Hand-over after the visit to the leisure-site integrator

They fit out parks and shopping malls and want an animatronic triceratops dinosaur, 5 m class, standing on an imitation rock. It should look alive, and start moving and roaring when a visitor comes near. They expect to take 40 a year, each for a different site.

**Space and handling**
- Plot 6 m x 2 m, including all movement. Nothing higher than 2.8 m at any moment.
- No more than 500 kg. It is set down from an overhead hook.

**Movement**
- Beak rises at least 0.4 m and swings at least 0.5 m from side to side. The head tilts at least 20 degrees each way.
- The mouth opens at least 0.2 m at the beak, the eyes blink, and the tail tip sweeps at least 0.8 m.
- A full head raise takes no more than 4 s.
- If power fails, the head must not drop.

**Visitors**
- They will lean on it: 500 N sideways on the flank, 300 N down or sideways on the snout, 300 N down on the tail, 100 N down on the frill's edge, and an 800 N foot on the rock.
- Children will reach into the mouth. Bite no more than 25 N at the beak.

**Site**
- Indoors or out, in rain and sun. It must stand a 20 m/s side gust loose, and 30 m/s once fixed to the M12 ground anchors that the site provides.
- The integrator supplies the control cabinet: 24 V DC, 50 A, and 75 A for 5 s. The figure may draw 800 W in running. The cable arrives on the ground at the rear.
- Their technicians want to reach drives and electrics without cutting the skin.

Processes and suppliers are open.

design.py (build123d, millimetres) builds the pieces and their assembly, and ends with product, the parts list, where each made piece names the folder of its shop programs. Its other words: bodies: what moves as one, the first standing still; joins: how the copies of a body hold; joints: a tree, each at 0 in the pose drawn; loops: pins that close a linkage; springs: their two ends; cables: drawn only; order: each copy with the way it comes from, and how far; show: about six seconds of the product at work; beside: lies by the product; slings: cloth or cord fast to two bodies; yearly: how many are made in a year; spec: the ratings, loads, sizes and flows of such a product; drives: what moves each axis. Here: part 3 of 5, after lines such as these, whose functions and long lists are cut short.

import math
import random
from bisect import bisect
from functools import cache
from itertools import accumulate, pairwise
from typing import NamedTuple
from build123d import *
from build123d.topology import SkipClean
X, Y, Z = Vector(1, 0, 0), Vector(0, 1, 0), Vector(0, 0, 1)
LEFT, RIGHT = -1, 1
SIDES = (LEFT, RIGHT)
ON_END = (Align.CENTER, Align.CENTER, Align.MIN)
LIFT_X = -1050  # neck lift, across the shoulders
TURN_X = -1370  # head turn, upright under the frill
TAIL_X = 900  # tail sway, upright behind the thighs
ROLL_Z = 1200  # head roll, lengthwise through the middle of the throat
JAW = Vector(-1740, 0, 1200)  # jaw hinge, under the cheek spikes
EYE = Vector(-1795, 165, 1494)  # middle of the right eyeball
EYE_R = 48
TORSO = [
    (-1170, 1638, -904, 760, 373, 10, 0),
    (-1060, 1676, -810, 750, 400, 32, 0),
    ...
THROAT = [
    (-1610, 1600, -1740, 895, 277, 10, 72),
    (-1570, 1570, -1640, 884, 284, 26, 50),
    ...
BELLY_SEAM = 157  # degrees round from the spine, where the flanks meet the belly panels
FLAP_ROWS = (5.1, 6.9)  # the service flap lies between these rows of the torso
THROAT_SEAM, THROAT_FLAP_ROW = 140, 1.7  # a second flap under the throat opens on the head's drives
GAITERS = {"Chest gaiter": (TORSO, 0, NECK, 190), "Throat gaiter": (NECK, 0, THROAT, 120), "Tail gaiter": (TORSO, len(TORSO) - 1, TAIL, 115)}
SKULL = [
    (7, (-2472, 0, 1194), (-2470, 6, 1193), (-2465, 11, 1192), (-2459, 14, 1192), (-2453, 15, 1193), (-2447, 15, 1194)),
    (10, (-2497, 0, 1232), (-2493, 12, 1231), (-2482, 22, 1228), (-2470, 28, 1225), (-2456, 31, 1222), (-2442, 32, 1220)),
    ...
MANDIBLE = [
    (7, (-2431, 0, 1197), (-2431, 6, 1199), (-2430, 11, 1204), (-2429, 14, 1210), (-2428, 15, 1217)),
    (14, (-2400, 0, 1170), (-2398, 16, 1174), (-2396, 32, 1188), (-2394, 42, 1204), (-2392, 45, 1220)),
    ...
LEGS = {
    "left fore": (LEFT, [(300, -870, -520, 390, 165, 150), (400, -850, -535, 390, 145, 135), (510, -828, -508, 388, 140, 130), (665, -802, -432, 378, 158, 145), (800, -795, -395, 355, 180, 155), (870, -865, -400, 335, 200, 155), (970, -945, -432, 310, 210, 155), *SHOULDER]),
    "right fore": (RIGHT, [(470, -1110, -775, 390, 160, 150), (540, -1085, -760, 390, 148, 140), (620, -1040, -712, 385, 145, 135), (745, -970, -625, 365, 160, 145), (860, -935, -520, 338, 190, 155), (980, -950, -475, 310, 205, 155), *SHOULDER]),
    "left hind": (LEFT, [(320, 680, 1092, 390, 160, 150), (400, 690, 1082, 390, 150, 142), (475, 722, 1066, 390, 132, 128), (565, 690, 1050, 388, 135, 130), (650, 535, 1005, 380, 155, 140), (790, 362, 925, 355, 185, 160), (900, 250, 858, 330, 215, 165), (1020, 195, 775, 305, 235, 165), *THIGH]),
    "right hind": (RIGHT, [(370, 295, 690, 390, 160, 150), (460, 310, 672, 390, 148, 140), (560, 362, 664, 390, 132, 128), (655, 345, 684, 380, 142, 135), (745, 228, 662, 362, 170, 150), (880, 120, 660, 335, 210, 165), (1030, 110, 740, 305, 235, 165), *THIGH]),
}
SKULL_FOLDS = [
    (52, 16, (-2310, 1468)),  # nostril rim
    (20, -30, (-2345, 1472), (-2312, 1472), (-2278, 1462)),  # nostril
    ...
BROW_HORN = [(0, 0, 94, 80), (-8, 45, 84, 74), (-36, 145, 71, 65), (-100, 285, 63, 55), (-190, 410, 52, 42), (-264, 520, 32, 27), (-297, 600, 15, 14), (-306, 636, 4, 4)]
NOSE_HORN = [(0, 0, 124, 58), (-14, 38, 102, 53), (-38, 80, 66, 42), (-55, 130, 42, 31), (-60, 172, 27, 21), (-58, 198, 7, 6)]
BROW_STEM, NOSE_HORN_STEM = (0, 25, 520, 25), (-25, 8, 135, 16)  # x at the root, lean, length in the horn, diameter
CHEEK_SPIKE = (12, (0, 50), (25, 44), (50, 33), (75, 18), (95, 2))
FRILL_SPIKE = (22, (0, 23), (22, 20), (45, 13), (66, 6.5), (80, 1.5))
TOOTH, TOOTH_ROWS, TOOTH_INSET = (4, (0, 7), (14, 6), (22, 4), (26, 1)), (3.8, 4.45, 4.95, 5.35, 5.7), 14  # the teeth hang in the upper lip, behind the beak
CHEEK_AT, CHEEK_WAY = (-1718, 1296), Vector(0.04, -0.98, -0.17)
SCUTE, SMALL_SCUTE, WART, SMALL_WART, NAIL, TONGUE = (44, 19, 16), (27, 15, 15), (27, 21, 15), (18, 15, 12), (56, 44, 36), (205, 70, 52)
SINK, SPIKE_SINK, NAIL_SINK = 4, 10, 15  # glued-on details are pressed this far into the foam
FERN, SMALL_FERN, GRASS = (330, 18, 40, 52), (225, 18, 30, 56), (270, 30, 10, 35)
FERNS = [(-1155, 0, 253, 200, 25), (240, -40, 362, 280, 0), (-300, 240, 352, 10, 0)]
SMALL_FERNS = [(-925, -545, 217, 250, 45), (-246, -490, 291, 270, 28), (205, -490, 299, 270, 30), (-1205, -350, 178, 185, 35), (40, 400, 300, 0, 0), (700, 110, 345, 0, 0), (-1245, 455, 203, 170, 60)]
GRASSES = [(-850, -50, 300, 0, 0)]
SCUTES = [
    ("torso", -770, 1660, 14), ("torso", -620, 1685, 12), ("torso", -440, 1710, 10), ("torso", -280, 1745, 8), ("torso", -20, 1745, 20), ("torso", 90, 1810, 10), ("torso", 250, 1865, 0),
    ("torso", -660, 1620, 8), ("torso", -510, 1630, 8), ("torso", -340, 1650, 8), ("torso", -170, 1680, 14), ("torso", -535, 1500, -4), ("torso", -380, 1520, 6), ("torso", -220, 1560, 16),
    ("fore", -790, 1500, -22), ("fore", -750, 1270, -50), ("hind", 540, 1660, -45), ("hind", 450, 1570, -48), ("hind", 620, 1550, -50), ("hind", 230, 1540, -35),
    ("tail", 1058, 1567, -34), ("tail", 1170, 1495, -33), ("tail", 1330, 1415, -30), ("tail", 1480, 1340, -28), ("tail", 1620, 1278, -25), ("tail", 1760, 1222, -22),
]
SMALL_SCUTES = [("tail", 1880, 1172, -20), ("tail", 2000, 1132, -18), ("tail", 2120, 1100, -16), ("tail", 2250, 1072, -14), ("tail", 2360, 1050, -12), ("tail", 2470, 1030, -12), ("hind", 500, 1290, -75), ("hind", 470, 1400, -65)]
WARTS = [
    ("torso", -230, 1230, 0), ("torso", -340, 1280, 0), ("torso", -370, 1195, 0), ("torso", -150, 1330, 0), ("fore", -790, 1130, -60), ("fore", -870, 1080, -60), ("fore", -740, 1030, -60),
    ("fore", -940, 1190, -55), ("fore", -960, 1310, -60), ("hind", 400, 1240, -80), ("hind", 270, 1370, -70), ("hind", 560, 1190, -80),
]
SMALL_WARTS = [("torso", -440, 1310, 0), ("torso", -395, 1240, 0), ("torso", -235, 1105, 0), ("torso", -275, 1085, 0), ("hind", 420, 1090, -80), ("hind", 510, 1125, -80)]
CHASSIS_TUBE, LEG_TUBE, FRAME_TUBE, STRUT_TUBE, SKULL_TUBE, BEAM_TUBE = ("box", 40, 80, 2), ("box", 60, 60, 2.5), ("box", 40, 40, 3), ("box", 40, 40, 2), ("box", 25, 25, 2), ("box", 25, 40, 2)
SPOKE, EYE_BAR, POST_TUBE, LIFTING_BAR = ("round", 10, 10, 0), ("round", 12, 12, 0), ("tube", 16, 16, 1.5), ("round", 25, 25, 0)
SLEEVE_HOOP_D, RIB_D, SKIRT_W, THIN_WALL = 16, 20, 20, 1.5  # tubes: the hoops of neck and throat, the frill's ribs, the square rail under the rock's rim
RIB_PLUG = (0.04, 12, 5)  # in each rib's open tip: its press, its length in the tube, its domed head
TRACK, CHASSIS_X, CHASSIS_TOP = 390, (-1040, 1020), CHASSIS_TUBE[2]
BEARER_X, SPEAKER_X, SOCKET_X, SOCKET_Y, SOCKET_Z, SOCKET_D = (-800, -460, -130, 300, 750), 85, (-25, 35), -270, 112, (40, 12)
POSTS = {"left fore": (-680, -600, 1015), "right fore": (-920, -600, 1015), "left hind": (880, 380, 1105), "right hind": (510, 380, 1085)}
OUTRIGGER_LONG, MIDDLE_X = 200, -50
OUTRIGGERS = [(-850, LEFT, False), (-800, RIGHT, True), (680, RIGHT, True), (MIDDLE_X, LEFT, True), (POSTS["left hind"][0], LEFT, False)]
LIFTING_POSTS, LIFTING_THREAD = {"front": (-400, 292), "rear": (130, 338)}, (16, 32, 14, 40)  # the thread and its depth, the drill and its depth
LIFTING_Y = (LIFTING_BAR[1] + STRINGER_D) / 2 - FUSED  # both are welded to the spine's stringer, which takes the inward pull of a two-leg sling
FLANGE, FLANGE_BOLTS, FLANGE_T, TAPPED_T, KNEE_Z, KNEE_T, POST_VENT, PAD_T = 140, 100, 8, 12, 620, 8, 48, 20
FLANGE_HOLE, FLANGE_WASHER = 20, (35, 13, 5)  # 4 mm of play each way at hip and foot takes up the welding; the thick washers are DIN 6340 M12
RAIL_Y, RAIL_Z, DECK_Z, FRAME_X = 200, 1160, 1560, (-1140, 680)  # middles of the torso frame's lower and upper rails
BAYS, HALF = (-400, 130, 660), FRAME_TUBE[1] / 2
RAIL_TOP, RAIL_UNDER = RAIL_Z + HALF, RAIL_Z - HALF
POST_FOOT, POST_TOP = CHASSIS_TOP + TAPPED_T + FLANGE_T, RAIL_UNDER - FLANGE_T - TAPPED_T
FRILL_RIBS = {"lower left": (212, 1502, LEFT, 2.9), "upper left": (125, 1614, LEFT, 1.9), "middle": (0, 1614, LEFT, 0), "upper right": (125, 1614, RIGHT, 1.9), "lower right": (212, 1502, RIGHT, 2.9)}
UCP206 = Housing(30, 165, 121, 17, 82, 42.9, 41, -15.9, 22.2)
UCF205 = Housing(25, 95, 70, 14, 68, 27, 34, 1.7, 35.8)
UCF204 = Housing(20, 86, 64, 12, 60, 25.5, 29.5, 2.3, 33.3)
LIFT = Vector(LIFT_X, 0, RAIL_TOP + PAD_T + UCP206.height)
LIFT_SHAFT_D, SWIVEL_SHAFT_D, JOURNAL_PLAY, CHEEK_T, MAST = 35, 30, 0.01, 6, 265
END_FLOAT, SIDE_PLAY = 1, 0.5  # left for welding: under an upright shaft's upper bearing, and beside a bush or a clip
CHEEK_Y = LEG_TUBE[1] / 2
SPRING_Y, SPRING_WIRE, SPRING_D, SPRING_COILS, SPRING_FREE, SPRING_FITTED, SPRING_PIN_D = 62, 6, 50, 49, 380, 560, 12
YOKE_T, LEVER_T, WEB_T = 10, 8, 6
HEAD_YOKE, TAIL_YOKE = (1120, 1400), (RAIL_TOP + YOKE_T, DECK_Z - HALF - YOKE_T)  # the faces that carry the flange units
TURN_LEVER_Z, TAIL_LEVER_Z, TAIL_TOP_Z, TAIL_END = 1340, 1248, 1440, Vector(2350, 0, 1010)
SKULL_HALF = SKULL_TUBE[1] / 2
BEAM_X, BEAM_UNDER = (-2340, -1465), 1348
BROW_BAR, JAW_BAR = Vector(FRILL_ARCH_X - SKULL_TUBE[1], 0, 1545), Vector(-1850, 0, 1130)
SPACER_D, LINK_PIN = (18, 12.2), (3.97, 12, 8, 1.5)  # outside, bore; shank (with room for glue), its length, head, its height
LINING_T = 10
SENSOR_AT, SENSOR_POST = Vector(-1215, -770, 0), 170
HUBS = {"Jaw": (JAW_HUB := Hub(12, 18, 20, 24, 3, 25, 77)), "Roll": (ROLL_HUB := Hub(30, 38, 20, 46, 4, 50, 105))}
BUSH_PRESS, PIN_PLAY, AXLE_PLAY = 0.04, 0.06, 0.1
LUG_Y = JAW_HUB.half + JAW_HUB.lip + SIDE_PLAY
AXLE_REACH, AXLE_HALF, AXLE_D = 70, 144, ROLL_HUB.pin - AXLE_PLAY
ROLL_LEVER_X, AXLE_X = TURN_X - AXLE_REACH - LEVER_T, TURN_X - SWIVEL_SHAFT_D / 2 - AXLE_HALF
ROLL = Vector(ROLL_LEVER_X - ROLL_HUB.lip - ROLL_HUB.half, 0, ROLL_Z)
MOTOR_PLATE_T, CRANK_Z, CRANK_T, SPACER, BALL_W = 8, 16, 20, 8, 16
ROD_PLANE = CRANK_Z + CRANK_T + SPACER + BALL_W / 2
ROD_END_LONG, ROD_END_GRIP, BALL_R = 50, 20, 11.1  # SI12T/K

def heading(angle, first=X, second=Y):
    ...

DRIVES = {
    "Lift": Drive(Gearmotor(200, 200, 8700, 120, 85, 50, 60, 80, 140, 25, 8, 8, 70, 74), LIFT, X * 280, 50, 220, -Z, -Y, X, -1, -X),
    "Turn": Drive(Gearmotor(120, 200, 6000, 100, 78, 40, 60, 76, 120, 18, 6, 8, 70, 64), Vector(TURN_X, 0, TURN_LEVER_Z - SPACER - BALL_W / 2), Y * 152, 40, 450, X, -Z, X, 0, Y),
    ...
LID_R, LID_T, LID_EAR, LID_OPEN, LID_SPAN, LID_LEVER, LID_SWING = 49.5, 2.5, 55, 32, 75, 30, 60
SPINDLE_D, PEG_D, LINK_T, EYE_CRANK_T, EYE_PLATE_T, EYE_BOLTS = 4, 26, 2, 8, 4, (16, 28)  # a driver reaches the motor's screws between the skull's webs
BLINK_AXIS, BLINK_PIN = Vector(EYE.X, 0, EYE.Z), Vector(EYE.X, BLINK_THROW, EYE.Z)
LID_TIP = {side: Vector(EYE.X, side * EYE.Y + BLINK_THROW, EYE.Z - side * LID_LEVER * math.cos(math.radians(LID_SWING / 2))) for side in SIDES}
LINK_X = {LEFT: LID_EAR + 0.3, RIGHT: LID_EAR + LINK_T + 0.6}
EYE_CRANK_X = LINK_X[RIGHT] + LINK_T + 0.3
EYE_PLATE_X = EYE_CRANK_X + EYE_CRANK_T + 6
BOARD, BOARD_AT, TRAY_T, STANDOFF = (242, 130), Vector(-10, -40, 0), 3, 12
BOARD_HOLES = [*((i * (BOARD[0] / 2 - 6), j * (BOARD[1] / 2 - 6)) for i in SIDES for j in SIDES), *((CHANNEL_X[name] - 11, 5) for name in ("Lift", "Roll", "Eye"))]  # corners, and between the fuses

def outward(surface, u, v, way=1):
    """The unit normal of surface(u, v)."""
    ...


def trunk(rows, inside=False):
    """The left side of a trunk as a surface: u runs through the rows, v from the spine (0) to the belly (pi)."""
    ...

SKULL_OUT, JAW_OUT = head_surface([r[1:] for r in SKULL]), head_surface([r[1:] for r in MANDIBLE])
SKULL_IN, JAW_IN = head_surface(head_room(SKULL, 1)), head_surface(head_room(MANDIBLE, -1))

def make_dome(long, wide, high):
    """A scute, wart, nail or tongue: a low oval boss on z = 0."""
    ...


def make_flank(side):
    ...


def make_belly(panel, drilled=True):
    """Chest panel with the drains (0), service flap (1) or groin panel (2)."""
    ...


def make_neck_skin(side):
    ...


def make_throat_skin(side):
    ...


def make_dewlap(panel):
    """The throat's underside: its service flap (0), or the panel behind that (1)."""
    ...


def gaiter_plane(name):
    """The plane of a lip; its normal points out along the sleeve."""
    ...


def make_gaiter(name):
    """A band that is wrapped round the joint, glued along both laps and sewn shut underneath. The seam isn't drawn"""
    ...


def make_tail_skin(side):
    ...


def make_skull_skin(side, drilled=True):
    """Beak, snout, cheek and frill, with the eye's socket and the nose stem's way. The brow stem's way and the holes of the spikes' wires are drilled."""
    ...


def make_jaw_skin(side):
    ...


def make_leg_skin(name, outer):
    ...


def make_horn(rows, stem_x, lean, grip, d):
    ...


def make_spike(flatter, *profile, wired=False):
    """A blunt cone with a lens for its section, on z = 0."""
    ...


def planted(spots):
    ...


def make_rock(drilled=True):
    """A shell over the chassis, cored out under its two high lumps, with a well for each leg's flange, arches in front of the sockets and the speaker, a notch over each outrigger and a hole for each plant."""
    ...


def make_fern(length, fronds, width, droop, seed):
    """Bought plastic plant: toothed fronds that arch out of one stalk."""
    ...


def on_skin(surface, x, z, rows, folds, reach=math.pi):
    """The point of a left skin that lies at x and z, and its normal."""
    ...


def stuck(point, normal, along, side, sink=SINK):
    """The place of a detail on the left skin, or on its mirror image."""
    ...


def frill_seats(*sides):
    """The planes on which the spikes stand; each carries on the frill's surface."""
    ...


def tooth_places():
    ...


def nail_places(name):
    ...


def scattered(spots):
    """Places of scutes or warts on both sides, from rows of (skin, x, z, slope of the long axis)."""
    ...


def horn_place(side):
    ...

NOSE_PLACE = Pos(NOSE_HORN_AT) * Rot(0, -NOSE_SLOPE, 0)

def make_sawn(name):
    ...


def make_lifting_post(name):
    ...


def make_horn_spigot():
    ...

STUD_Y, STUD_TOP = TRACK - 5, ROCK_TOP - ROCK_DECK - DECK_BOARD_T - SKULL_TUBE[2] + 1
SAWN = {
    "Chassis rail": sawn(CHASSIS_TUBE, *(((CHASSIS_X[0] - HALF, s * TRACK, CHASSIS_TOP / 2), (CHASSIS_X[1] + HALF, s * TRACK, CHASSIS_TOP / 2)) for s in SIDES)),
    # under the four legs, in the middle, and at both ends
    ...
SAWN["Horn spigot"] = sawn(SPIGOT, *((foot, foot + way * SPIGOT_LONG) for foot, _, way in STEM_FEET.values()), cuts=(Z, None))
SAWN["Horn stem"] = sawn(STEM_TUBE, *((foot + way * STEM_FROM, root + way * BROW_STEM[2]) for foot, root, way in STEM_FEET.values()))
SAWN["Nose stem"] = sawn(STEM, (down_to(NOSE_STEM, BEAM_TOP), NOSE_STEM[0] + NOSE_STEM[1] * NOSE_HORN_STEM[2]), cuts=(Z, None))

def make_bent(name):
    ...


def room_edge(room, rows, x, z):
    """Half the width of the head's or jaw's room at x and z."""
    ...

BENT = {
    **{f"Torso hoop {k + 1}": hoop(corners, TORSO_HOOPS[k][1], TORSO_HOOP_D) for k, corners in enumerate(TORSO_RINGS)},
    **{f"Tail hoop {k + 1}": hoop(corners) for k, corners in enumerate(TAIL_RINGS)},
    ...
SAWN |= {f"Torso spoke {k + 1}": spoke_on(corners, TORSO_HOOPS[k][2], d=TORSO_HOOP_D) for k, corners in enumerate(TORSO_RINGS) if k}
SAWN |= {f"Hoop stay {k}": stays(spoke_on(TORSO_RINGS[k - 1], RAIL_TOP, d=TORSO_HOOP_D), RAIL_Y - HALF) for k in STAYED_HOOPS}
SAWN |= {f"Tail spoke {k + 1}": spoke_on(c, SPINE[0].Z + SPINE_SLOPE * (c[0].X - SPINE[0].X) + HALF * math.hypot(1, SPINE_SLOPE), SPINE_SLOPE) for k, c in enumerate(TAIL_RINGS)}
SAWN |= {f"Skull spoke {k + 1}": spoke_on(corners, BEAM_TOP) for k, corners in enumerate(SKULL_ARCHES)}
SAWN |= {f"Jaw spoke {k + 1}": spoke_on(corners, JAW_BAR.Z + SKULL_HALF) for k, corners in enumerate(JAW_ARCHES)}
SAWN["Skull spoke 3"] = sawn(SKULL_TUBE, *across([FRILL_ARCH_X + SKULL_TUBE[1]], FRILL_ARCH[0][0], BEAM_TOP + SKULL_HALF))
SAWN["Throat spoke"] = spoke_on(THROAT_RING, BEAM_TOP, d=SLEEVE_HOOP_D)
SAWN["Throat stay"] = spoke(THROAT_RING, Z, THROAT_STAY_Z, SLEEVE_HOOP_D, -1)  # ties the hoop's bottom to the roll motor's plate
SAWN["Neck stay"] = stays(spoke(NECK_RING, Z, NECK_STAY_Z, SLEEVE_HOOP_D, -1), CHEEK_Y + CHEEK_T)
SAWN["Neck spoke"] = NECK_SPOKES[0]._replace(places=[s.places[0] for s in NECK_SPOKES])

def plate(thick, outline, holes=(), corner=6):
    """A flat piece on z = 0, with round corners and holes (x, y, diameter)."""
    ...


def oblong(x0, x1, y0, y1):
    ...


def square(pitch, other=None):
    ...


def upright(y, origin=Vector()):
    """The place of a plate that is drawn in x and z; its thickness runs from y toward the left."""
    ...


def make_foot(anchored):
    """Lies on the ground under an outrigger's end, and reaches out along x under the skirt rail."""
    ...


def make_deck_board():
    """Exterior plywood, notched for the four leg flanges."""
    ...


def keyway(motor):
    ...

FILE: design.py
def make_sensor_foot():
    with BuildPart() as part:
        Cylinder(48, 6, align=ON_END)
        Cylinder(5, 6, align=ON_END, mode=Mode.SUBTRACT)
    return part.part


def lining(room, rows, xs, z):
    """A foam sheet that fills the mouth at one level."""
    edge = [(x, room_edge(room, rows, x, z) - 4) for x in xs]
    return plate(LINING_T, [*((x, -y) for x, y in edge), *edge[::-1]], corner=12)


PALATE_Z, FLOOR_Z = BEAM_UNDER - LINING_T, JAW_BAR.Z + SKULL_HALF + SPOKE[1]
CHEEK_WEB, WEB_DROP = (Vector(-2130, 88), Vector(-1880, 140)), 160


def make_palate():
    return lining(SKULL_IN, SKULL, (-2370, -2270, -2130, -1990, -1850), PALATE_Z + LINING_T / 2)


def make_mouth_floor():
    return lining(JAW_IN, MANDIBLE, (-2285, -2200, -2080, -1900), FLOOR_Z + LINING_T / 2)


def make_cheek_web():
    long = (CHEEK_WEB[1] - CHEEK_WEB[0]).length
    return plate(LINING_T, [(0, 0), (long, 0), (long, -WEB_DROP), (90, -WEB_DROP), (40, -90)], corner=5)


def make_gullet():
    return plate(LINING_T, oblong(-150, 150, -WEB_DROP, 0), corner=5)


# ================================================================ turned pieces
def turned(*profile):
    """A round piece on the z axis, from its half section of (radius, z)."""
    with BuildPart() as part:
        with BuildSketch(Plane.XZ):
            add(Face(Wire.make_polygon(profile)))
        revolve(axis=Axis.Z)
    return part.part


def shaft_sizes(name):
    """Body diameter, journal diameter, half the length between the shoulders, and the journals' length."""
    return {
        "Lift": (LIFT_SHAFT_D, UCP206.bore - JOURNAL_PLAY, RAIL_Y + UCP206.ring_from, 40),
        "Turn": (SWIVEL_SHAFT_D, UCF205.bore - JOURNAL_PLAY, (HEAD_YOKE[1] - HEAD_YOKE[0] - END_FLOAT) / 2 - UCF205.ring_to, 33),
        "Tail": (SWIVEL_SHAFT_D, UCF204.bore - JOURNAL_PLAY, (TAIL_YOKE[1] - TAIL_YOKE[0] - END_FLOAT) / 2 - UCF204.ring_to, 30),
    }[name]


def make_shaft(name):
    body, journal, half, long = shaft_sizes(name)
    end = [(body / 2, half), (journal / 2, half), (journal / 2, half + long - 1), (journal / 2 - 1, half + long), (0, half + long)]
    return turned(*((r, -z) for r, z in end[::-1]), *end)


def grooved(d, half, grooves, root, wide):
    """A pin with chamfered ends and a groove near each."""
    end = [(d / 2, grooves), (root / 2, grooves), (root / 2, grooves + wide), (d / 2, grooves + wide), (d / 2, half - 0.5), (d / 2 - 0.5, half), (0, half)]
    return turned(*((r, -z) for r, z in end[::-1]), *end)


JAW_PIN, SPRING_PIN = (JAW_HUB.pin - PIN_PLAY, LUG_Y + LEVER_T + 5, LUG_Y + LEVER_T + SIDE_PLAY, 9, 1.15), (SPRING_PIN_D, SPRING_Y + 14, SPRING_Y - 3.5, 10, 7)
ROLL_AXLE = (AXLE_D, AXLE_HALF, AXLE_X - ROLL.X + ROLL_HUB.half + ROLL_HUB.lip + SIDE_PLAY, 28.6, 1.6)


def make_jaw_pin():
    """The grooves take DIN 6799 clips."""
    return grooved(*JAW_PIN)


def make_spring_pin():
    """The grooves take the springs' hooks."""
    return grooved(*SPRING_PIN)


def make_roll_axle():
    """Either groove takes the DIN 471 circlip, so it may be welded in either way round."""
    return grooved(*ROLL_AXLE)


def make_sleeve(hub):
    """From tube that is a millimetre under the seats."""
    seat, floor = hub.seat / 2, hub.half - hub.long - 2
    end = [(seat - 0.5, floor), (seat, floor), (seat, hub.half - 0.5), (seat + 0.5, hub.half), (hub.outer / 2, hub.half)]
    return turned(*end, *((r, -z) for r, z in end[::-1]))


def make_spacer(long):
    outer, bore = SPACER_D
    return turned((bore / 2, 0), (outer / 2, 0), (outer / 2, long), (bore / 2, long))


def make_link_pin():
    d, long, head, thick = LINK_PIN
    return turned((0, -long), (d / 2 - 0.4, -long), (d / 2, 0.8 - long), (d / 2, 0), (head / 2, 0), (head / 2, thick), (0, thick))


def make_spring():
    """The coils are drawn as a tube, with a hook at each end."""
    hook = (SPRING_D - SPRING_WIRE) / 2
    with BuildPart() as part:
        with BuildSketch(Plane.XY.offset(hook + SPRING_WIRE)):
            Circle(SPRING_D / 2)
            Circle(SPRING_D / 2 - SPRING_WIRE, mode=Mode.SUBTRACT)
        extrude(amount=SPRING_FITTED - 2 * (hook + SPRING_WIRE))
        with Locations((0, 0, hook), (0, 0, SPRING_FITTED - hook)):
            Torus(hook, SPRING_WIRE / 2, rotation=(90, 0, 0))
        Box(2 * SPRING_D, 2 * SPRING_D, SPRING_FITTED, align=ON_END, mode=Mode.INTERSECT)
    return part.part


# ================================================================ eyes: they look along z, and their spindle lies along x
def make_eyeball():
    with BuildPart() as part:
        Sphere(EYE_R)
        split(bisect_by=Plane.XY.offset(-14))
        Cylinder(PEG_D / 2 + 0.15, 3 * EYE_R, mode=Mode.SUBTRACT)
        Cylinder(SPINDLE_D / 2 + 0.15, 3 * EYE_R, rotation=(0, 90, 0), mode=Mode.SUBTRACT)
    return part.part


def make_eye_peg():
    """Carries the eyeball on the eye bar; its end shows as the pupil."""
    with BuildPart() as part:
        with Locations((0, 0, -40)):
            Cylinder(PEG_D / 2, EYE_R + 50, align=ON_END)
        Sphere(EYE_R, mode=Mode.INTERSECT)
        with Locations((0, 0, -48)):
            Cylinder(EYE_BAR[1] / 2 + 0.15, 40, align=ON_END, mode=Mode.SUBTRACT)
        Cylinder(SPINDLE_D / 2 + 0.1, 2 * PEG_D, rotation=(0, 90, 0), mode=Mode.SUBTRACT)
    return part.part


def eye_place(side):
    return Plane((EYE.X, side * EYE.Y, EYE.Z), x_dir=X, z_dir=Y * side)


def make_eyelid(side):
    """A shell on two ears that turn on the spindle; the rear ear is also the lever. Drawn about the eye's middle, as it stands open."""
    tip, outer = LID_TIP[side] - eye_place(side).origin, LID_R + LID_T
    with BuildPart() as part:
        with BuildSketch(Plane((0, 0, 0), x_dir=X, z_dir=X.cross(heading(LID_OPEN, Y * side, Z)))):
            Circle(outer)
            Circle(LID_R, mode=Mode.SUBTRACT)
            with Locations((0, 7)):
                Rectangle(2 * outer, outer, align=(Align.CENTER, Align.MIN), mode=Mode.INTERSECT)
        revolve(axis=Axis((0, 0, 0), X * side), revolution_arc=LID_SPAN)
        for x in (-LID_EAR, EYE_R + 0.5):
            with BuildSketch(Plane.YZ.offset(x)):
                Circle(13)
                if x > 0:
                    SlotCenterPoint((tip.Y / 2, tip.Z / 2), (tip.Y, tip.Z), 13)
            extrude(amount=LID_EAR - EYE_R - 0.5)
        if side == RIGHT:
            with BuildSketch(Plane.YZ.offset(LID_EAR)):
                with Locations((tip.Y, tip.Z)):
                    Circle(5)
            extrude(amount=LINK_X[RIGHT] - LINK_X[LEFT])
        with BuildSketch(Plane.YZ):
            Circle(SPINDLE_D / 2 + 0.12)
        extrude(amount=70, both=True, mode=Mode.SUBTRACT)
        with BuildSketch(Plane.YZ.offset(EYE_R)):
            with Locations((tip.Y, tip.Z)):
                Circle(SPINDLE_D / 2 + 0.08)
        extrude(amount=20, mode=Mode.SUBTRACT)
    return part.part


# ================================================================ bought parts
# Across flats, head height, nut height, thin nut height
HEX = {6: (10, 4, 5.2, 3.2), 8: (13, 5.3, 6.8, 4), 10: (16, 6.4, 8.4, 5), 12: (18, 7.5, 10.8, 6), 14: (21, 8.8, 12.8, 7)}


def hexagon(flats, z0, z1):
    return Solid.extrude(Face(Wire.make_polygon([heading(60 * k) * (flats / math.sqrt(3)) + Z * z0 for k in range(6)])), Z * (z1 - z0))


def drum(d, z0, z1, at=(0, 0)):
    return Solid.make_cylinder(d / 2, z1 - z0, Plane((*at, z0)))


def block(x0, x1, y0, y1, z0, z1):
    return Solid.make_box(x1 - x0, y1 - y0, z1 - z0, Plane((x0, y0, z0)))


def built(solids, holes=()):
    with BuildPart() as part:
        for solid in solids:
            add(solid)
        for hole in holes:
            add(hole, mode=Mode.SUBTRACT)
    return part.part


def make_hex_bolt(d, long):
    return built([hexagon(HEX[d][0], 0, HEX[d][1]), drum(d, -long, 0)])


def make_cap_screw(d, long):
    head, key = {4: (7, 3), 12: (18, 10)}[d]
    return built([drum(head, 0, d), drum(d, -long, 0)], [hexagon(key, 0.45 * d, d)])


def make_pan_screw():
    return built([drum(5.6, 0, 1.6), drum(4.2, 1.6, 2.4), drum(3, -6, 0)], [block(-1.4, 1.4, -0.3, 0.3, 1, 3), block(-0.3, 0.3, -1.4, 1.4, 1, 3)])


def make_set_screw(d, long):
    return built([drum(d, -long, 0)], [hexagon(d / 2, -d / 2, 0)])


def make_nut(d, thin=False):
    return built([hexagon(HEX[d][0], 0, HEX[d][3 if thin else 2])], [drum(d, 0, 20)])


def make_lock_nut():
    return built([hexagon(HEX[12][0], 0, HEX[12][2]), drum(16, HEX[12][2], 14.4)], [drum(12, 0, 20)])


def make_washer(outer, bore, thick):
    return built([drum(outer, 0, thick)], [drum(bore, 0, thick)])


def make_e_clip():
    return built([drum(18.5, 0, 1.1)], [drum(9, 0, 1.1), block(0, 10, -3.8, 3.8, 0, 1.1)])


def make_circlip():
    """DIN 471 for a shaft of 30, with the two eyes for the pliers."""
    return built([drum(36.6, 0, 1.5), block(13, 19, -7, 7, 0, 1.5)], [drum(ROLL_AXLE[3], 0, 1.5), block(0, 25, -1.5, 1.5, 0, 1.5), *(drum(2, 0, 1.5, (16.3, 4.2 * s)) for s in SIDES)])


def make_bush(hub):
    bore, outer = hub.pin / 2, (hub.seat + BUSH_PRESS) / 2
    return turned((bore, -hub.long), (outer - 0.5, -hub.long), (outer, 1 - hub.long), (outer, 0), (hub.flange / 2, 0), (hub.flange / 2, hub.lip), (bore + 0.5, hub.lip), (bore, hub.lip - 0.5))


def make_rib_plug():
    press, long, head = RIB_PLUG
    shank, rim = (RIB_D + press) / 2 - THIN_WALL, RIB_D / 2
    return turned((0, -long), (shank - 1, -long), (shank, 2 - long), (shank, 0), (rim, 0), (rim, head - 3), (rim - 3, head), (0, head))


def make_standoff():
    return built([drum(4.2, 0, STANDOFF)], [drum(3, 0, STANDOFF)])


def make_round(d, z0, z1):
    return built([drum(d, z0, z1)])


def make_pillow_block():
    """UCP206 housing round its shaft's axis z; its base lies toward -y. The bolts' slots are drawn round"""
    unit = UCP206
    web = Solid.extrude(Face(Wire.make_polygon([(-47, -30, -12), (47, -30, -12), (34, 20, -12), (-34, 20, -12)])), Z * 24)
    bolts = [Solid.make_cylinder(8.5, 40, Plane((s * unit.bolts / 2, -unit.height, 0), z_dir=Y)) for s in SIDES]
    return built([drum(unit.boss, -15, 15), web, block(-unit.length / 2, unit.length / 2, -unit.height, unit.foot - unit.height, -24, 24)], [drum(unit.ring + 0.1, -30, 30), *bolts])


def make_flange_unit(unit):
    base = plate(unit.foot, square(unit.length), [(x, y, 12) for x, y in square(unit.bolts)], 11)
    return built([base, drum(unit.boss, 0, unit.height)], [drum(unit.ring + 0.1, 0, 40)])


def collar_seats(unit, out=0):
    return [Plane(Z * (unit.ring_to - 3.8) + heading(angle) * out, z_dir=heading(angle)) for angle in (30, 150)]


def make_inner_ring(unit):
    """The turning ring of the insert; two set screws in its collar lock it to the shaft."""
    return built([drum(unit.ring, unit.ring_from, unit.ring_to)], [drum(unit.bore, -40, 40), *(Solid.make_cylinder(3, 30, seat) for seat in collar_seats(unit))])


def make_gearmotor(name):
    """Worm case with its round cover, the first stage if there is one, the motor with its end cap, and the disc springs and nut of a torque limiter."""
    m = DRIVES[name].motor
    half, middle, start = m.case / 2, -m.deep / 2, m.case / 2 + m.stage
    solids = [Pos(0, 0, -m.deep) * plate(m.deep, oblong(-half, half, -half, m.worm + 0.32 * m.case), corner=10), drum(0.7 * m.case, -m.deep - 4, -m.deep)]
    solids += [block(half - 1, start, m.worm - 35, m.worm + 35, middle - 35, middle + 35)] if m.stage else []
    solids += [Solid.make_cylinder(d / 2, long, Plane((x, m.worm, middle), z_dir=X)) for d, x, long in ((m.motor_d - 2, start - 1, m.motor_long), (0.6 * m.motor_d, start, m.motor_long + 8))]
    solids += [drum(36, -m.deep - 12, -m.deep), hexagon(27, -m.deep - 20, -m.deep - 12)] if m.slips else []
    return built(solids, [drum(m.shaft + 0.1, -30, 0), *(drum(m.bolt, -16, 0, at) for at in square(m.bolts))])


def make_output_shaft(name):
    """The gear motor's shaft, with its key."""
    m, top = DRIVES[name].motor, CRANK_Z + CRANK_T
    return built([drum(m.shaft, -29.5, top), block(0, keyway(m) - 0.3, -m.key / 2, m.key / 2, CRANK_Z - 2, top)])


def make_eye_motor():
    return built([drum(42, -42, 0), drum(38, -98, -42), drum(12, 0, 2)], [drum(6.1, -12, 2), *(drum(4, -8, 0, at) for at in square(*EYE_BOLTS))])


def make_eye_shaft():
    """With a flat for the crank's set screw."""
    return built([drum(6, -11.5, EYE_PLATE_X + EYE_PLATE_T - EYE_CRANK_X)], [block(-3, 3, 2.5, 4, 6, 30)])


def make_rod_end():
    """SI12T/K housing; its shank lies along x."""
    shank = [Solid.make_cylinder(d / 2, ROD_END_LONG - x, Plane((x, 0, 0), z_dir=X)) for d, x in ((11.9, 13), (17.5, 23), (22, 43.5))]
    return built([drum(32, -6, 6), *shank], [Solid.make_sphere(BALL_R + 0.06), Solid.make_cylinder(6, 30, Plane((ROD_END_LONG - ROD_END_GRIP - 4, 0, 0), z_dir=X))])


def make_rod_ball():
    return built([Solid.make_sphere(BALL_R)], [drum(12.05, -9, 9), drum(24, BALL_W / 2, 12), drum(24, -12, -BALL_W / 2)])


def make_park_switch():
    return built([drum(12, -38, CRANK_Z - 1.5), drum(7, -44, -38)])


def make_eye_bolt():
    """DIN 444 M10: the eye lies at the origin, the shank along -z."""
    return built([Solid.make_cylinder(10, 12, Plane((0, -6, 0), z_dir=Y)), drum(10, -130, -6)], [Solid.make_cylinder(5, 12, Plane((0, -6, 0), z_dir=Y))])


def make_socket(d):
    """A round panel socket with a keyed mouth; z = 0 is the panel's outside."""
    return built([drum(d + 8, 0, 3), drum(d, -22, 16), block(-1.5, 1.5, d / 2 - 2, d / 2 + 1, 3, 16)], [drum(d - 4, 5, 16)])


def make_socket_nut(d):
    return built([hexagon(d + 5, 0, 4)], [drum(d, 0, 4)])


def zip_line(rows, first, last, seam):
    """The two ends and the middle of a flap's seam on the outside of the skin, and the normal there."""
    surface, v = trunk(rows), math.radians(seam)
    return *(Vector(surface(u, v)) for u in (first, last, (first + last) / 2)), outward(surface, (first + last) / 2, v)


ZIPS = {"Zip": zip_line(TORSO, *FLAP_ROWS, BELLY_SEAM), "Throat zip": zip_line(THROAT, 0, THROAT_FLAP_ROW, THROAT_SEAM)}


def make_zip(name):
    """Two tapes that follow the seam, the chain of teeth between them, and the slider with its pull, all facing out along z."""
    a, b, middle, normal = ZIPS[name]
    half, rise = round((b - a).length / 2) - 5, round((middle - (a + b) / 2).dot(normal), 1)
    with BuildPart() as part:
        for wide, thick in ((32, 1), (6, 3)):
            with BuildSketch(Plane.XZ):
                Polygon((-half, 0), (0, rise), (half, 0), (half, thick), (0, rise + thick), (-half, thick), align=None)
            extrude(amount=wide / 2, both=True)
        add([block(6 - half, 26 - half, -7, 7, 1, 8), block(20 - half, 55 - half, -5, 5, 6, 8)])
    return part.part


def make_speaker():
    grille = Solid.make_cone(58, 22, 30, Plane((-55, 0, 68), z_dir=X))
    return built([block(-45, 45, -105, 105, 0, 4), Pos(0, 0, 4) * plate(126, square(110, 150), corner=14)], [grille, *(drum(9, 0, 4, (s * 35, s * 95)) for s in SIDES)])


def make_sensor():
    """Infrared sensor under a pyramid hood; its window looks along -y, its spigot socket takes the post."""
    hood = Solid.make_loft([Wire.make_polygon([(x, y, z) for x, y in square(w)]) for w, z in ((72, 58), (72, 62), (10, 84))], True)
    window = Solid.make_cylinder(12, 8, Plane((0, -21, 34), z_dir=-Y))
    return built([block(-24, 24, -22, 22, 6, 58), drum(24, -18, 6), hood, window], [drum(POST_TUBE[1], -18, 0)])


# ================================================================ where the copies stand
def facing(point, way, x_dir=None):
    return Plane(point, x_dir=x_dir, z_dir=way).location


def on_plane(plane, spots, z):
    return [plane.location * Pos(x, y, z) for x, y in spots]


FEET = [Vector(POSTS[n][0], LEGS[n][0] * TRACK) for n in LEGS]
HIPS = [Vector(POSTS[n][1], LEGS[n][0] * RAIL_Y) for n in LEGS]
FLANGE_SPOTS = [p + Vector(x, y, z) for spots, z in ((FEET, POST_FOOT), (HIPS, RAIL_UNDER)) for p in spots for x, y in square(FLANGE_BOLTS)]
SPEAKER = Plane((SPEAKER_X, TRACK, CHASSIS_TOP), x_dir=-Y, z_dir=Z)  # it sounds through the arch in the rock's far side, and comes out through it
PILLOWS = [Plane(LIFT + Y * s * RAIL_Y, x_dir=X * -s, z_dir=Y * s) for s in SIDES]
PILLOW_BOLTS = [Vector(LIFT_X + k * UCP206.bolts / 2, s * RAIL_Y, RAIL_TOP + PAD_T + UCP206.foot) for s in SIDES for k in SIDES]
SWIVELS = {name: [Plane((x, 0, z), x_dir=X, z_dir=Z * way) for z, way in zip(yoke, (1, -1))] for name, x, yoke in (("Turn", TURN_X, HEAD_YOKE), ("Tail", TAIL_X, TAIL_YOKE))}
COLLARS = {name: [Plane(p.origin, x_dir=p.y_dir * way, z_dir=p.z_dir) for p in SWIVELS[name]] for name, way in (("Turn", 1), ("Tail", -1))}  # their screws face the yoke's open side
FLANGE_UNITS = [(p, unit) for name, unit in (("Turn", UCF205), ("Tail", UCF204)) for p in SWIVELS[name]]
SPRING_Z, SPRING_PLATE_X = LIFT.Z + MAST, BAYS[0] - HALF - LEVER_T
SPRING_X = [LIFT_X - (SPRING_PIN[3] + SPRING_WIRE) / 2 + long for long in (0, SPRING_FITTED)]
SOCKET_PLATE = Plane((CHASSIS_X[1] + HALF, SOCKET_Y, SOCKET_Z), x_dir=Y, z_dir=X)
BOARD_PLANE = Plane(BOARD_AT + Z * (RAIL_UNDER - STANDOFF), x_dir=-X, z_dir=-Z)

EYE_MOTOR = Plane(BLINK_AXIS + X * (EYE_PLATE_X + EYE_PLATE_T), x_dir=Y, z_dir=-X)
EYE_CRANK = Plane(BLINK_AXIS + X * (EYE_CRANK_X + EYE_CRANK_T), x_dir=Y, z_dir=-X)
LONG_SPACER = CHEEK_Y - BALL_W / 2
# The way from each rod's outer ball toward its lever; the lift rod lies between the two cheeks
LEVER_SIDE = {"Turn": Z, "Tail": Z, "Roll": X, "Jaw": Y}
CRANKS = {"Lift crank": ("Lift",), "Sway crank": ("Turn", "Tail", "Roll"), "Jaw crank": ("Jaw",)}
ROD_WAY = {name: (d.tip - d.pin).normalized() for name, d in DRIVES.items()}
CHEEK_ROOT, _ = on_skin(SKULL_OUT, *CHEEK_AT, len(SKULL), SKULL_FOLDS, 5)

PLACES = {
    **{name: piece.places for name, piece in SAWN.items()},
    "Tapped flange": [*(Pos(p + Z * CHASSIS_TOP) for p in FEET), *(Pos(p + Z * POST_TOP) for p in HIPS)],
    "Flange": [*(Pos(p + Z * (POST_FOOT - FLANGE_T)) for p in FEET), *(Pos(p + Z * (RAIL_UNDER - FLANGE_T)) for p in HIPS)],
    "Knee plate": [Pos(p + Z * KNEE_Z) for p in FEET],
    "Flange washer": [Pos(p) for p in FLANGE_SPOTS],
    "Flange bolt": [Pos(p + Z * FLANGE_WASHER[2]) for p in FLANGE_SPOTS],
    **{name: [facing((x, side * (TRACK + HALF + OUTRIGGER_LONG), 0), Z, Y * side) for x, side, anchor in OUTRIGGERS if anchor == anchored] for name, anchored in (("Anchor foot", True), ("Foot pad", False))},
    "Deck board": [Pos(0, 0, STUD_TOP + SKULL_TUBE[2])],
    "Lifting plug": [Pos(x, LIFTING_Y, DECK_Z + HALF + long) for x, long in LIFTING_POSTS.values()],
    "Socket plate": [SOCKET_PLATE.location],
    "Motion socket": on_plane(SOCKET_PLATE, [(SOCKET_X[0], 0)], 3),
    "Motion socket nut": on_plane(SOCKET_PLATE, [(SOCKET_X[0], 0)], -4),
    "Sensor socket": on_plane(SOCKET_PLATE, [(SOCKET_X[1], 0)], 3),
    "Sensor socket nut": on_plane(SOCKET_PLATE, [(SOCKET_X[1], 0)], -4),
    "Speaker plate": [SPEAKER.location],
    "Speaker": [SPEAKER.offset(KNEE_T).location],
    "Bearing pad": [Pos(LIFT_X, s * RAIL_Y, RAIL_TOP) for s in SIDES],
    "Pillow block": [p.location for p in PILLOWS],
    "Pillow ring": [p.location for p in PILLOWS],
    "Pillow washer": [Pos(p) for p in PILLOW_BOLTS],
    "Pillow bolt": [Pos(p + Z * 2.5) for p in PILLOW_BOLTS],
    "Lift shaft": [facing(LIFT, Y)],
    "Cheek": [upright(-CHEEK_Y, LIFT), upright(CHEEK_Y + CHEEK_T, LIFT)],
    "Cheek tie": [Pos(DRIVES["Turn"].face.origin.X, 0, DRIVES["Turn"].face.origin.Z - (MOTOR_PLATE_T + CHEEK_T) / 2)],
    "Lift gusset": [facing((POSTS["left fore"][1] - HALF, ROD_PLANE - MOTOR_PLATE_T, RAIL_UNDER), -X, -Y)],
    "Spring pin": [facing(LIFT + Z * MAST, Y)],
    "Spring plate": [facing((SPRING_PLATE_X, 0, SPRING_Z), X, Y)],
    "Balance spring": [facing((SPRING_X[0], s * SPRING_Y, SPRING_Z), X, Z) for s in SIDES],
    "Eye bolt": [facing((SPRING_X[1] + 1, s * SPRING_Y, SPRING_Z), -X, Y) for s in SIDES],
    "Eye bolt nut": [facing((x, s * SPRING_Y, SPRING_Z), X * way) for x, way in ((SPRING_PLATE_X, -1), (SPRING_PLATE_X + LEVER_T, 1)) for s in SIDES],
    "Head yoke plate": [Pos(TURN_X, 0, z) for z in (HEAD_YOKE[0] - YOKE_T, HEAD_YOKE[1])],
    "Tail yoke plate": [Pos(TAIL_X, 0, z) * Rot(0, 0, 180) for z in (TAIL_YOKE[0] - YOKE_T, TAIL_YOKE[1])],
    **{f"{name} {part}": [p.location for p in planes] for part, units in (("bearing", SWIVELS), ("ring", COLLARS)) for name, planes in units.items()},
    "Bearing bolt": [at * Rot(180, 0, 0) for p, unit in FLANGE_UNITS for at in on_plane(p, square(unit.bolts), -YOKE_T)],
    "Bearing nut": [at for p, unit in FLANGE_UNITS for at in on_plane(p, square(unit.bolts), unit.foot)],
    "Turn shaft": [Pos(TURN_X, 0, (sum(HEAD_YOKE) - END_FLOAT) / 2)],
    "Tail shaft": [Pos(TAIL_X, 0, (sum(TAIL_YOKE) - END_FLOAT) / 2)],
    "Turn lever": [facing((TURN_X, 0, TURN_LEVER_Z), Z, DRIVES["Turn"].lever)],
    "Tail lever": [Pos(TAIL_X, 0, TAIL_LEVER_Z)],
    "Swivel plate": [Pos(TAIL_X, 0, TAIL_TOP_Z)],
    "Axle plate": [facing((TURN_X, 0, ROLL_Z + s * AXLE_D / 2), Z * s, -X) for s in SIDES],
    "Roll axle": [facing((AXLE_X, 0, ROLL_Z), X)],
    "Roll lever": [facing((ROLL_LEVER_X, 0, ROLL_Z), X, DRIVES["Roll"].lever)],
    "Roll sleeve": [facing(ROLL, X)],
    "Roll bush": [facing(ROLL + X * s * ROLL_HUB.half, X * s) for s in SIDES],
    "Roll clip": [facing((AXLE_X - ROLL_AXLE[2] - 0.05, 0, ROLL_Z), -X, -Z)],
    "Skull web": [upright(-SKULL_HALF, JAW), upright(SKULL_HALF + WEB_T, JAW)],
    "Rib plug": [facing(tip, tip - before) for *_, before, tip in (BENT[f"Frill rib {name}"].points for name in FRILL_RIBS)],
    "Jaw sleeve": [facing(JAW, Y)],
    "Jaw bush": [facing(JAW + Y * s * JAW_HUB.half, Y * s) for s in SIDES],
    "Jaw pin": [facing(JAW, Y)],
    "Jaw clip": [facing(JAW + Y * s * (JAW_PIN[2] + 0.02), Y * s, Z) for s in SIDES],
    "Jaw lug": [upright(-LUG_Y, JAW)],
    "Jaw lever": [upright(LUG_Y + LEVER_T, JAW)],
    **{f"{name} {part}": [d.face.location] for name, d in DRIVES.items() for part in ("motor plate", "gearmotor")},
    **{f"{name} output": [d.crank.location] for name, d in DRIVES.items()},
    **{crank: [DRIVES[name].crank.location * Pos(0, 0, CRANK_Z) for name in names] for crank, names in CRANKS.items()},
    "Crank set screw": [d.crank.location * facing((0, d.motor.shaft / 2 + 12, CRANK_Z + CRANK_T / 2), Y) for d in DRIVES.values()],
    "Motor bolt": [at for name in ("Lift", "Turn", "Tail", "Roll") for at in on_plane(DRIVES[name].face, square(DRIVES[name].motor.bolts), MOTOR_PLATE_T)],
    "Speaker bolt": on_plane(SPEAKER, [(s * 35, s * 95) for s in SIDES], KNEE_T + 4),
    "Jaw motor bolt": on_plane(DRIVES["Jaw"].face, square(DRIVES["Jaw"].motor.bolts), MOTOR_PLATE_T),
    "Park switch": [d.switch.location for d in DRIVES.values()],
    "Park switch nut": [d.switch.location * Pos(0, 0, z) * Rot(0, 0, 30) for d in DRIVES.values() for z in (MOTOR_PLATE_T, -HEX[12][3])],
    "Collar screw": [p.location * seat.location for unit, planes in ((UCP206, PILLOWS), (UCF205, COLLARS["Turn"]), (UCF204, COLLARS["Tail"])) for p in planes for seat in collar_seats(unit, unit.bore / 2 + 6)],
    # for each drive, the crank's end and then the lever's
    **{part: [facing(at, d.out, ROD_WAY[name] * way) for name, d in DRIVES.items() for at, way in ((d.pin, 1), (d.tip, -1))] for part in ("Rod end", "Rod ball")},
    "Rod nut": [facing(at + ROD_WAY[name] * way * ROD_END_LONG, ROD_WAY[name] * way) for name, d in DRIVES.items() for at, way in ((d.pin, 1), (d.tip, -1))],
    **{f"{name} rod": [facing(d.pin + ROD_WAY[name] * (ROD_END_LONG - ROD_END_GRIP), -ROD_WAY[name])] for name, d in DRIVES.items()},
    "Crank pin": [facing(d.pin + d.out * BALL_W / 2, d.out) for d in DRIVES.values()],
    "Spacer": [*(facing(d.pin - d.out * BALL_W / 2, -d.out) for d in DRIVES.values()), *(facing(DRIVES[n].tip + way * BALL_W / 2, way) for n, way in LEVER_SIDE.items())],
    "Long spacer": [facing(DRIVES["Lift"].tip + Y * s * BALL_W / 2, Y * s) for s in SIDES],
    "Rocker bolt": [facing(DRIVES["Lift"].tip - Y * (CHEEK_Y + CHEEK_T), -Y)],
    "Lever pin": [facing(DRIVES[n].tip + way * (BALL_W / 2 + SPACER + LEVER_T), way) for n, way in LEVER_SIDE.items()],
    "Lock nut": [facing(DRIVES["Lift"].tip + Y * (CHEEK_Y + CHEEK_T), Y), *(facing(DRIVES[n].tip - way * BALL_W / 2, -way) for n, way in LEVER_SIDE.items())],
    "Eye plate": [facing(BLINK_AXIS + X * EYE_PLATE_X, X, Y)],
    "Eye gearmotor": [EYE_MOTOR.location],
    "Eye output": [EYE_MOTOR.location],
    "Eye motor screw": on_plane(EYE_MOTOR, square(*EYE_BOLTS), EYE_PLATE_T),
    "Eye crank": [EYE_CRANK.location],
    "Eye set screw": [EYE_CRANK.location * facing((0, 2.5 + 6, EYE_CRANK_T / 2), Y)],
    "Eye link": [facing(BLINK_PIN + X * LINK_X[s], X, LID_TIP[s] - BLINK_PIN) for s in SIDES],
    "Link pin": [facing(BLINK_PIN + X * (LINK_X[LEFT] - 0.2), -X), *(facing(LID_TIP[s] + X * (LINK_X[s] + LINK_T + 0.2), X) for s in SIDES)],
    **{part: [eye_place(s).location for s in SIDES] for part in ("Eyeball", "Eye peg")},
    "Spindle": [facing(eye_place(s).origin - X * LID_EAR, X) for s in SIDES],
    "Eyelid left": [Pos(eye_place(LEFT).origin)],
    "Eyelid right": [Pos(eye_place(RIGHT).origin)],
    "Tray": [Pos(BOARD_AT + Z * (RAIL_UNDER - TRAY_T))],
    "Standoff": on_plane(BOARD_PLANE, BOARD_HOLES, -STANDOFF),
    "Relay board": [BOARD_PLANE.location],
    "Board screw": on_plane(BOARD_PLANE, BOARD_HOLES, 1.6),
    "Sensor foot": [Pos(SENSOR_AT)],
    "Sensor": [Pos(SENSOR_AT + Z * (6 + SENSOR_POST)) * Rot(0, 0, -50)],
    "Palate": [Pos(0, 0, PALATE_Z)],
    "Mouth floor": [Pos(0, 0, FLOOR_Z)],
    "Tongue": [Pos(-2105, 0, FLOOR_Z + LINING_T)],
    "Gullet": [facing((CHEEK_WEB[1].X + 4, 0, PALATE_Z), X, Y)],
    "Cheek web": [Pos(CHEEK_WEB[0].X, s * CHEEK_WEB[0].Y, PALATE_Z) * Rot(0, 0, s * (CHEEK_WEB[1] - CHEEK_WEB[0]).get_angle(X)) * upright(LINING_T / 2) for s in SIDES],
    **{name: [stuck((a + b) / 2, (b - a).cross(normal).cross(b - a).normalized(), b - a, s, 0.3) for s in SIDES] for name, (a, b, _, normal) in ZIPS.items()},
    **{name: [gaiter_plane(name).location] for name in GAITERS},
    "Brow horn": [horn_place(s) for s in SIDES],
    "Nose horn": [NOSE_PLACE],
    "Cheek spike": [stuck(CHEEK_ROOT, CHEEK_WAY.normalized(), X, s, SPIKE_SINK) for s in SIDES],
    "Frill spike": [seat.location for seat in frill_seats(*SIDES)],
    "Toenail": [at for name in LEGS for at in nail_places(name)],
    "Scute": scattered(SCUTES),
    "Small scute": scattered(SMALL_SCUTES),
    "Wart": scattered(WARTS),
    "Small wart": scattered(SMALL_WARTS),
    "Tooth": tooth_places(),
    **{name: [plane.location for plane in planted(spots)] for name, spots in (("Fern", FERNS), ("Small fern", SMALL_FERNS), ("Grass", GRASSES))},
}


def put(name, piece):
    """The copies of a piece; one that is drawn where it stands has no entry in PLACES."""
    return [place * piece for place in PLACES[name]] if name in PLACES else [piece]


def rod_length(name):
    return DRIVES[name].rod - 2 * (ROD_END_LONG - ROD_END_GRIP)


if __name__ == "__main__":
    assembly = Compound(children=[
        *put("Rock", make_rock()),  # Rock
        *put("Flank left", make_flank(LEFT)),  # Flank left
        *put("Neck skin left", make_neck_skin(LEFT)),  # Neck skin left
        *put("Throat skin left", make_throat_skin(LEFT)),  # Throat skin left
        *put("Tail skin left", make_tail_skin(LEFT)),  # Tail skin left
        *put("Skull skin left", make_skull_skin(LEFT)),  # Skull skin left
        *put("Jaw skin left", make_jaw_skin(LEFT)),  # Jaw skin left
        *put("Flank right", make_flank(RIGHT)),  # Flank right
        *put("Neck skin right", make_neck_skin(RIGHT)),  # Neck skin right
        *put("Throat skin right", make_throat_skin(RIGHT)),  # Throat skin right
        *put("Tail skin right", make_tail_skin(RIGHT)),  # Tail skin right
        *put("Skull skin right", make_skull_skin(RIGHT)),  # Skull skin right
        *put("Jaw skin right", make_jaw_skin(RIGHT)),  # Jaw skin right
        *put("Chest panel", make_belly(0)),  # Chest panel
        *put("Belly flap", make_belly(1)),  # Belly flap
        *put("Groin panel", make_belly(2)),  # Groin panel
        *put("Throat flap", make_dewlap(0)),  # Throat flap
        *put("Throat panel", make_dewlap(1)),  # Throat panel
        *put("Chest gaiter", make_gaiter("Chest gaiter")),  # Chest gaiter
        *put("Throat gaiter", make_gaiter("Throat gaiter")),  # Throat gaiter
        *put("Tail gaiter", make_gaiter("Tail gaiter")),  # Tail gaiter
        *put("Left fore leg outside", make_leg_skin("left fore", True)),  # Left fore leg outside
        *put("Left fore leg inside", make_leg_skin("left fore", False)),  # Left fore leg inside
        *put("Right fore leg outside", make_leg_skin("right fore", True)),  # Right fore leg outside
        *put("Right fore leg inside", make_leg_skin("right fore", False)),  # Right fore leg inside
        *put("Left hind leg outside", make_leg_skin("left hind", True)),  # Left hind leg outside
        *put("Left hind leg inside", make_leg_skin("left hind", False)),  # Left hind leg inside
        *put("Right hind leg outside", make_leg_skin("right hind", True)),  # Right hind leg outside
        *put("Right hind leg inside", make_leg_skin("right hind", False)),  # Right hind leg inside
        *put("Brow horn", make_horn(BROW_HORN, *BROW_STEM)),  # Brow horn
        *put("Nose horn", make_horn(NOSE_HORN, *NOSE_HORN_STEM)),  # Nose horn
        *put("Cheek spike", make_spike(*CHEEK_SPIKE)),  # Cheek spike
        *put("Frill spike", make_spike(*FRILL_SPIKE, wired=True)),  # Frill spike
        *put("Toenail", make_dome(*NAIL)),  # Toenail
        *put("Scute", make_dome(*SCUTE)),  # Scute
        *put("Small scute", make_dome(*SMALL_SCUTE)),  # Small scute
        *put("Wart", make_dome(*WART)),  # Wart
        *put("Small wart", make_dome(*SMALL_WART)),  # Small wart
        *put("Tooth", make_spike(*TOOTH)),  # Tooth
        *put("Tongue", make_dome(*TONGUE)),  # Tongue
        *put("Palate", make_palate()),  # Palate
        *put("Mouth floor", make_mouth_floor()),  # Mouth floor
        *put("Cheek web", make_cheek_web()),  # Cheek web
        *put("Gullet", make_gullet()),  # Gullet
        *put("Fern", make_fern(*FERN, 1)),  # Fern
        *put("Small fern", make_fern(*SMALL_FERN, 2)),  # Small fern
        *put("Grass", make_fern(*GRASS, 3)),  # Grass
        *put("Chassis rail", make_sawn("Chassis rail")),  # Chassis rail
        *put("Chassis cross", make_sawn("Chassis cross")),  # Chassis cross
        *put("Outrigger", make_sawn("Outrigger")),  # Outrigger
        *put("Anchor foot", make_foot(True)),  # Anchor foot
        *put("Foot pad", make_foot(False)),  # Foot pad
        *put("Skirt rail left", make_bent("Skirt rail left")),  # Skirt rail left
        *put("Skirt rail right", make_bent("Skirt rail right")),  # Skirt rail right
        *put("Deck board", make_deck_board()),  # Deck board
        *put("Rock bearer", make_sawn("Rock bearer")),  # Rock bearer
        *put("Rock stud", make_sawn("Rock stud")),  # Rock stud
        *put("Shin post", make_sawn("Shin post")),  # Shin post
        *put("Left fore post", make_sawn("Left fore post")),  # Left fore post
        *put("Right fore post", make_sawn("Right fore post")),  # Right fore post
        *put("Left hind post", make_sawn("Left hind post")),  # Left hind post
        *put("Right hind post", make_sawn("Right hind post")),  # Right hind post
        *put("Lower rail", make_sawn("Lower rail")),  # Lower rail
        *put("Upper rail", make_sawn("Upper rail")),  # Upper rail
        *put("Frame strut", make_sawn("Frame strut")),  # Frame strut
        *put("Lifting cross", make_sawn("Lifting cross")),  # Lifting cross
        *put("Frame brace", make_sawn("Frame brace")),  # Frame brace
        *put("Lifting post front", make_lifting_post("Lifting post front")),  # Lifting post front
        *put("Lifting post rear", make_lifting_post("Lifting post rear")),  # Lifting post rear
        *put("Tail post", make_sawn("Tail post")),  # Tail post
        *put("Neck post", make_sawn("Neck post")),  # Neck post
        *put("Skull beam", make_sawn("Skull beam")),  # Skull beam
        *put("Skull keel", make_sawn("Skull keel")),  # Skull keel
        *put("Spike wire", make_sawn("Spike wire")),  # Spike wire
        *put("Brow bar", make_sawn("Brow bar")),  # Brow bar
        *put("Eye bar", make_sawn("Eye bar")),  # Eye bar
        *put("Jaw bar", make_sawn("Jaw bar")),  # Jaw bar
        *put("Jaw beam", make_sawn("Jaw beam")),  # Jaw beam
        *put("Tail keel", make_sawn("Tail keel")),  # Tail keel
        *put("Tail spine", make_sawn("Tail spine")),  # Tail spine
        *put("Tail tip tube", make_sawn("Tail tip tube")),  # Tail tip tube
        *put("Skull tip tube", make_sawn("Skull tip tube")),  # Skull tip tube
        *put("Sensor post", make_sawn("Sensor post")),  # Sensor post
        *put("Horn spigot", make_horn_spigot()),  # Horn spigot
        *put("Horn stem", make_sawn("Horn stem")),  # Horn stem
        *put("Nose stem", make_sawn("Nose stem")),  # Nose stem
        *put("Torso spoke 2", make_sawn("Torso spoke 2")),  # Torso spoke 2
        *put("Torso spoke 3", make_sawn("Torso spoke 3")),  # Torso spoke 3
        *put("Torso spoke 4", make_sawn("Torso spoke 4")),  # Torso spoke 4
        *put("Torso spoke 5", make_sawn("Torso spoke 5")),  # Torso spoke 5
        *put("Torso spoke 6", make_sawn("Torso spoke 6")),  # Torso spoke 6
        *put("Torso spoke 7", make_sawn("Torso spoke 7")),  # Torso spoke 7
        *put("Torso spoke 8", make_sawn("Torso spoke 8")),  # Torso spoke 8
        *put("Hoop stay 1", make_sawn("Hoop stay 1")),  # Hoop stay 1
        *put("Hoop stay 4", make_sawn("Hoop stay 4")),  # Hoop stay 4
        *put("Hoop stay 5", make_sawn("Hoop stay 5")),  # Hoop stay 5
        *put("Hoop stay 6", make_sawn("Hoop stay 6")),  # Hoop stay 6
        *put("Hoop stay 7", make_sawn("Hoop stay 7")),  # Hoop stay 7
        *put("Tail spoke 1", make_sawn("Tail spoke 1")),  # Tail spoke 1
        *put("Tail spoke 2", make_sawn("Tail spoke 2")),  # Tail spoke 2
        *put("Tail spoke 3", make_sawn("Tail spoke 3")),  # Tail spoke 3
        *put("Tail spoke 4", make_sawn("Tail spoke 4")),  # Tail spoke 4
        *put("Tail spoke 5", make_sawn("Tail spoke 5")),  # Tail spoke 5
        *put("Skull spoke 1", make_sawn("Skull spoke 1")),  # Skull spoke 1
        *put("Skull spoke 2", make_sawn("Skull spoke 2")),  # Skull spoke 2
        *put("Skull spoke 3", make_sawn("Skull spoke 3")),  # Skull spoke 3
        *put("Jaw spoke 1", make_sawn("Jaw spoke 1")),  # Jaw spoke 1
        *put("Jaw spoke 2", make_sawn("Jaw spoke 2")),  # Jaw spoke 2
        *put("Throat spoke", make_sawn("Throat spoke")),  # Throat spoke
        *put("Neck spoke", make_sawn("Neck spoke")),  # Neck spoke
        *put("Throat stay", make_sawn("Throat stay")),  # Throat stay
        *put("Neck stay", make_sawn("Neck stay")),  # Neck stay
        *put("Torso hoop 1", make_bent("Torso hoop 1")),  # Torso hoop 1
        *put("Torso hoop 2", make_bent("Torso hoop 2")),  # Torso hoop 2
        *put("Torso hoop 3", make_bent("Torso hoop 3")),  # Torso hoop 3
        *put("Torso hoop 4", make_bent("Torso hoop 4")),  # Torso hoop 4
        *put("Torso hoop 5", make_bent("Torso hoop 5")),  # Torso hoop 5
        *put("Torso hoop 6", make_bent("Torso hoop 6")),  # Torso hoop 6
        *put("Torso hoop 7", make_bent("Torso hoop 7")),  # Torso hoop 7
        *put("Torso hoop 8", make_bent("Torso hoop 8")),  # Torso hoop 8
        *put("Tail hoop 1", make_bent("Tail hoop 1")),  # Tail hoop 1
        *put("Tail hoop 2", make_bent("Tail hoop 2")),  # Tail hoop 2
        *put("Tail hoop 3", make_bent("Tail hoop 3")),  # Tail hoop 3
        *put("Tail hoop 4", make_bent("Tail hoop 4")),  # Tail hoop 4
        *put("Tail hoop 5", make_bent("Tail hoop 5")),  # Tail hoop 5
        *put("Skull arch 1", make_bent("Skull arch 1")),  # Skull arch 1
        *put("Skull arch 2", make_bent("Skull arch 2")),  # Skull arch 2
        *put("Skull arch 3", make_bent("Skull arch 3")),  # Skull arch 3
        *put("Jaw arch 1", make_bent("Jaw arch 1")),  # Jaw arch 1
        *put("Jaw arch 2", make_bent("Jaw arch 2")),  # Jaw arch 2
        *put("Neck hoop", make_bent("Neck hoop")),  # Neck hoop
        *put("Throat hoop", make_bent("Throat hoop")),  # Throat hoop
        *put("Stringer left", make_bent("Stringer left")),  # Stringer left
        *put("Stringer upper left", make_bent("Stringer upper left")),  # Stringer upper left
        *put("Stringer spine", make_bent("Stringer spine")),  # Stringer spine
        *put("Stringer upper right", make_bent("Stringer upper right")),  # Stringer upper right
        *put("Stringer right", make_bent("Stringer right")),  # Stringer right
        *put("Tail stringer left", make_bent("Tail stringer left")),  # Tail stringer left
        *put("Tail stringer top", make_bent("Tail stringer top")),  # Tail stringer top
        *put("Tail stringer right", make_bent("Tail stringer right")),  # Tail stringer right
        *put("Frill rib lower left", make_bent("Frill rib lower left")),  # Frill rib lower left
        *put("Frill rib upper left", make_bent("Frill rib upper left")),  # Frill rib upper left
        *put("Frill rib middle", make_bent("Frill rib middle")),  # Frill rib middle
        *put("Frill rib upper right", make_bent("Frill rib upper right")),  # Frill rib upper right
        *put("Frill rib lower right", make_bent("Frill rib lower right")),  # Frill rib lower right
        *put("Frill rim", make_bent("Frill rim")),  # Frill rim
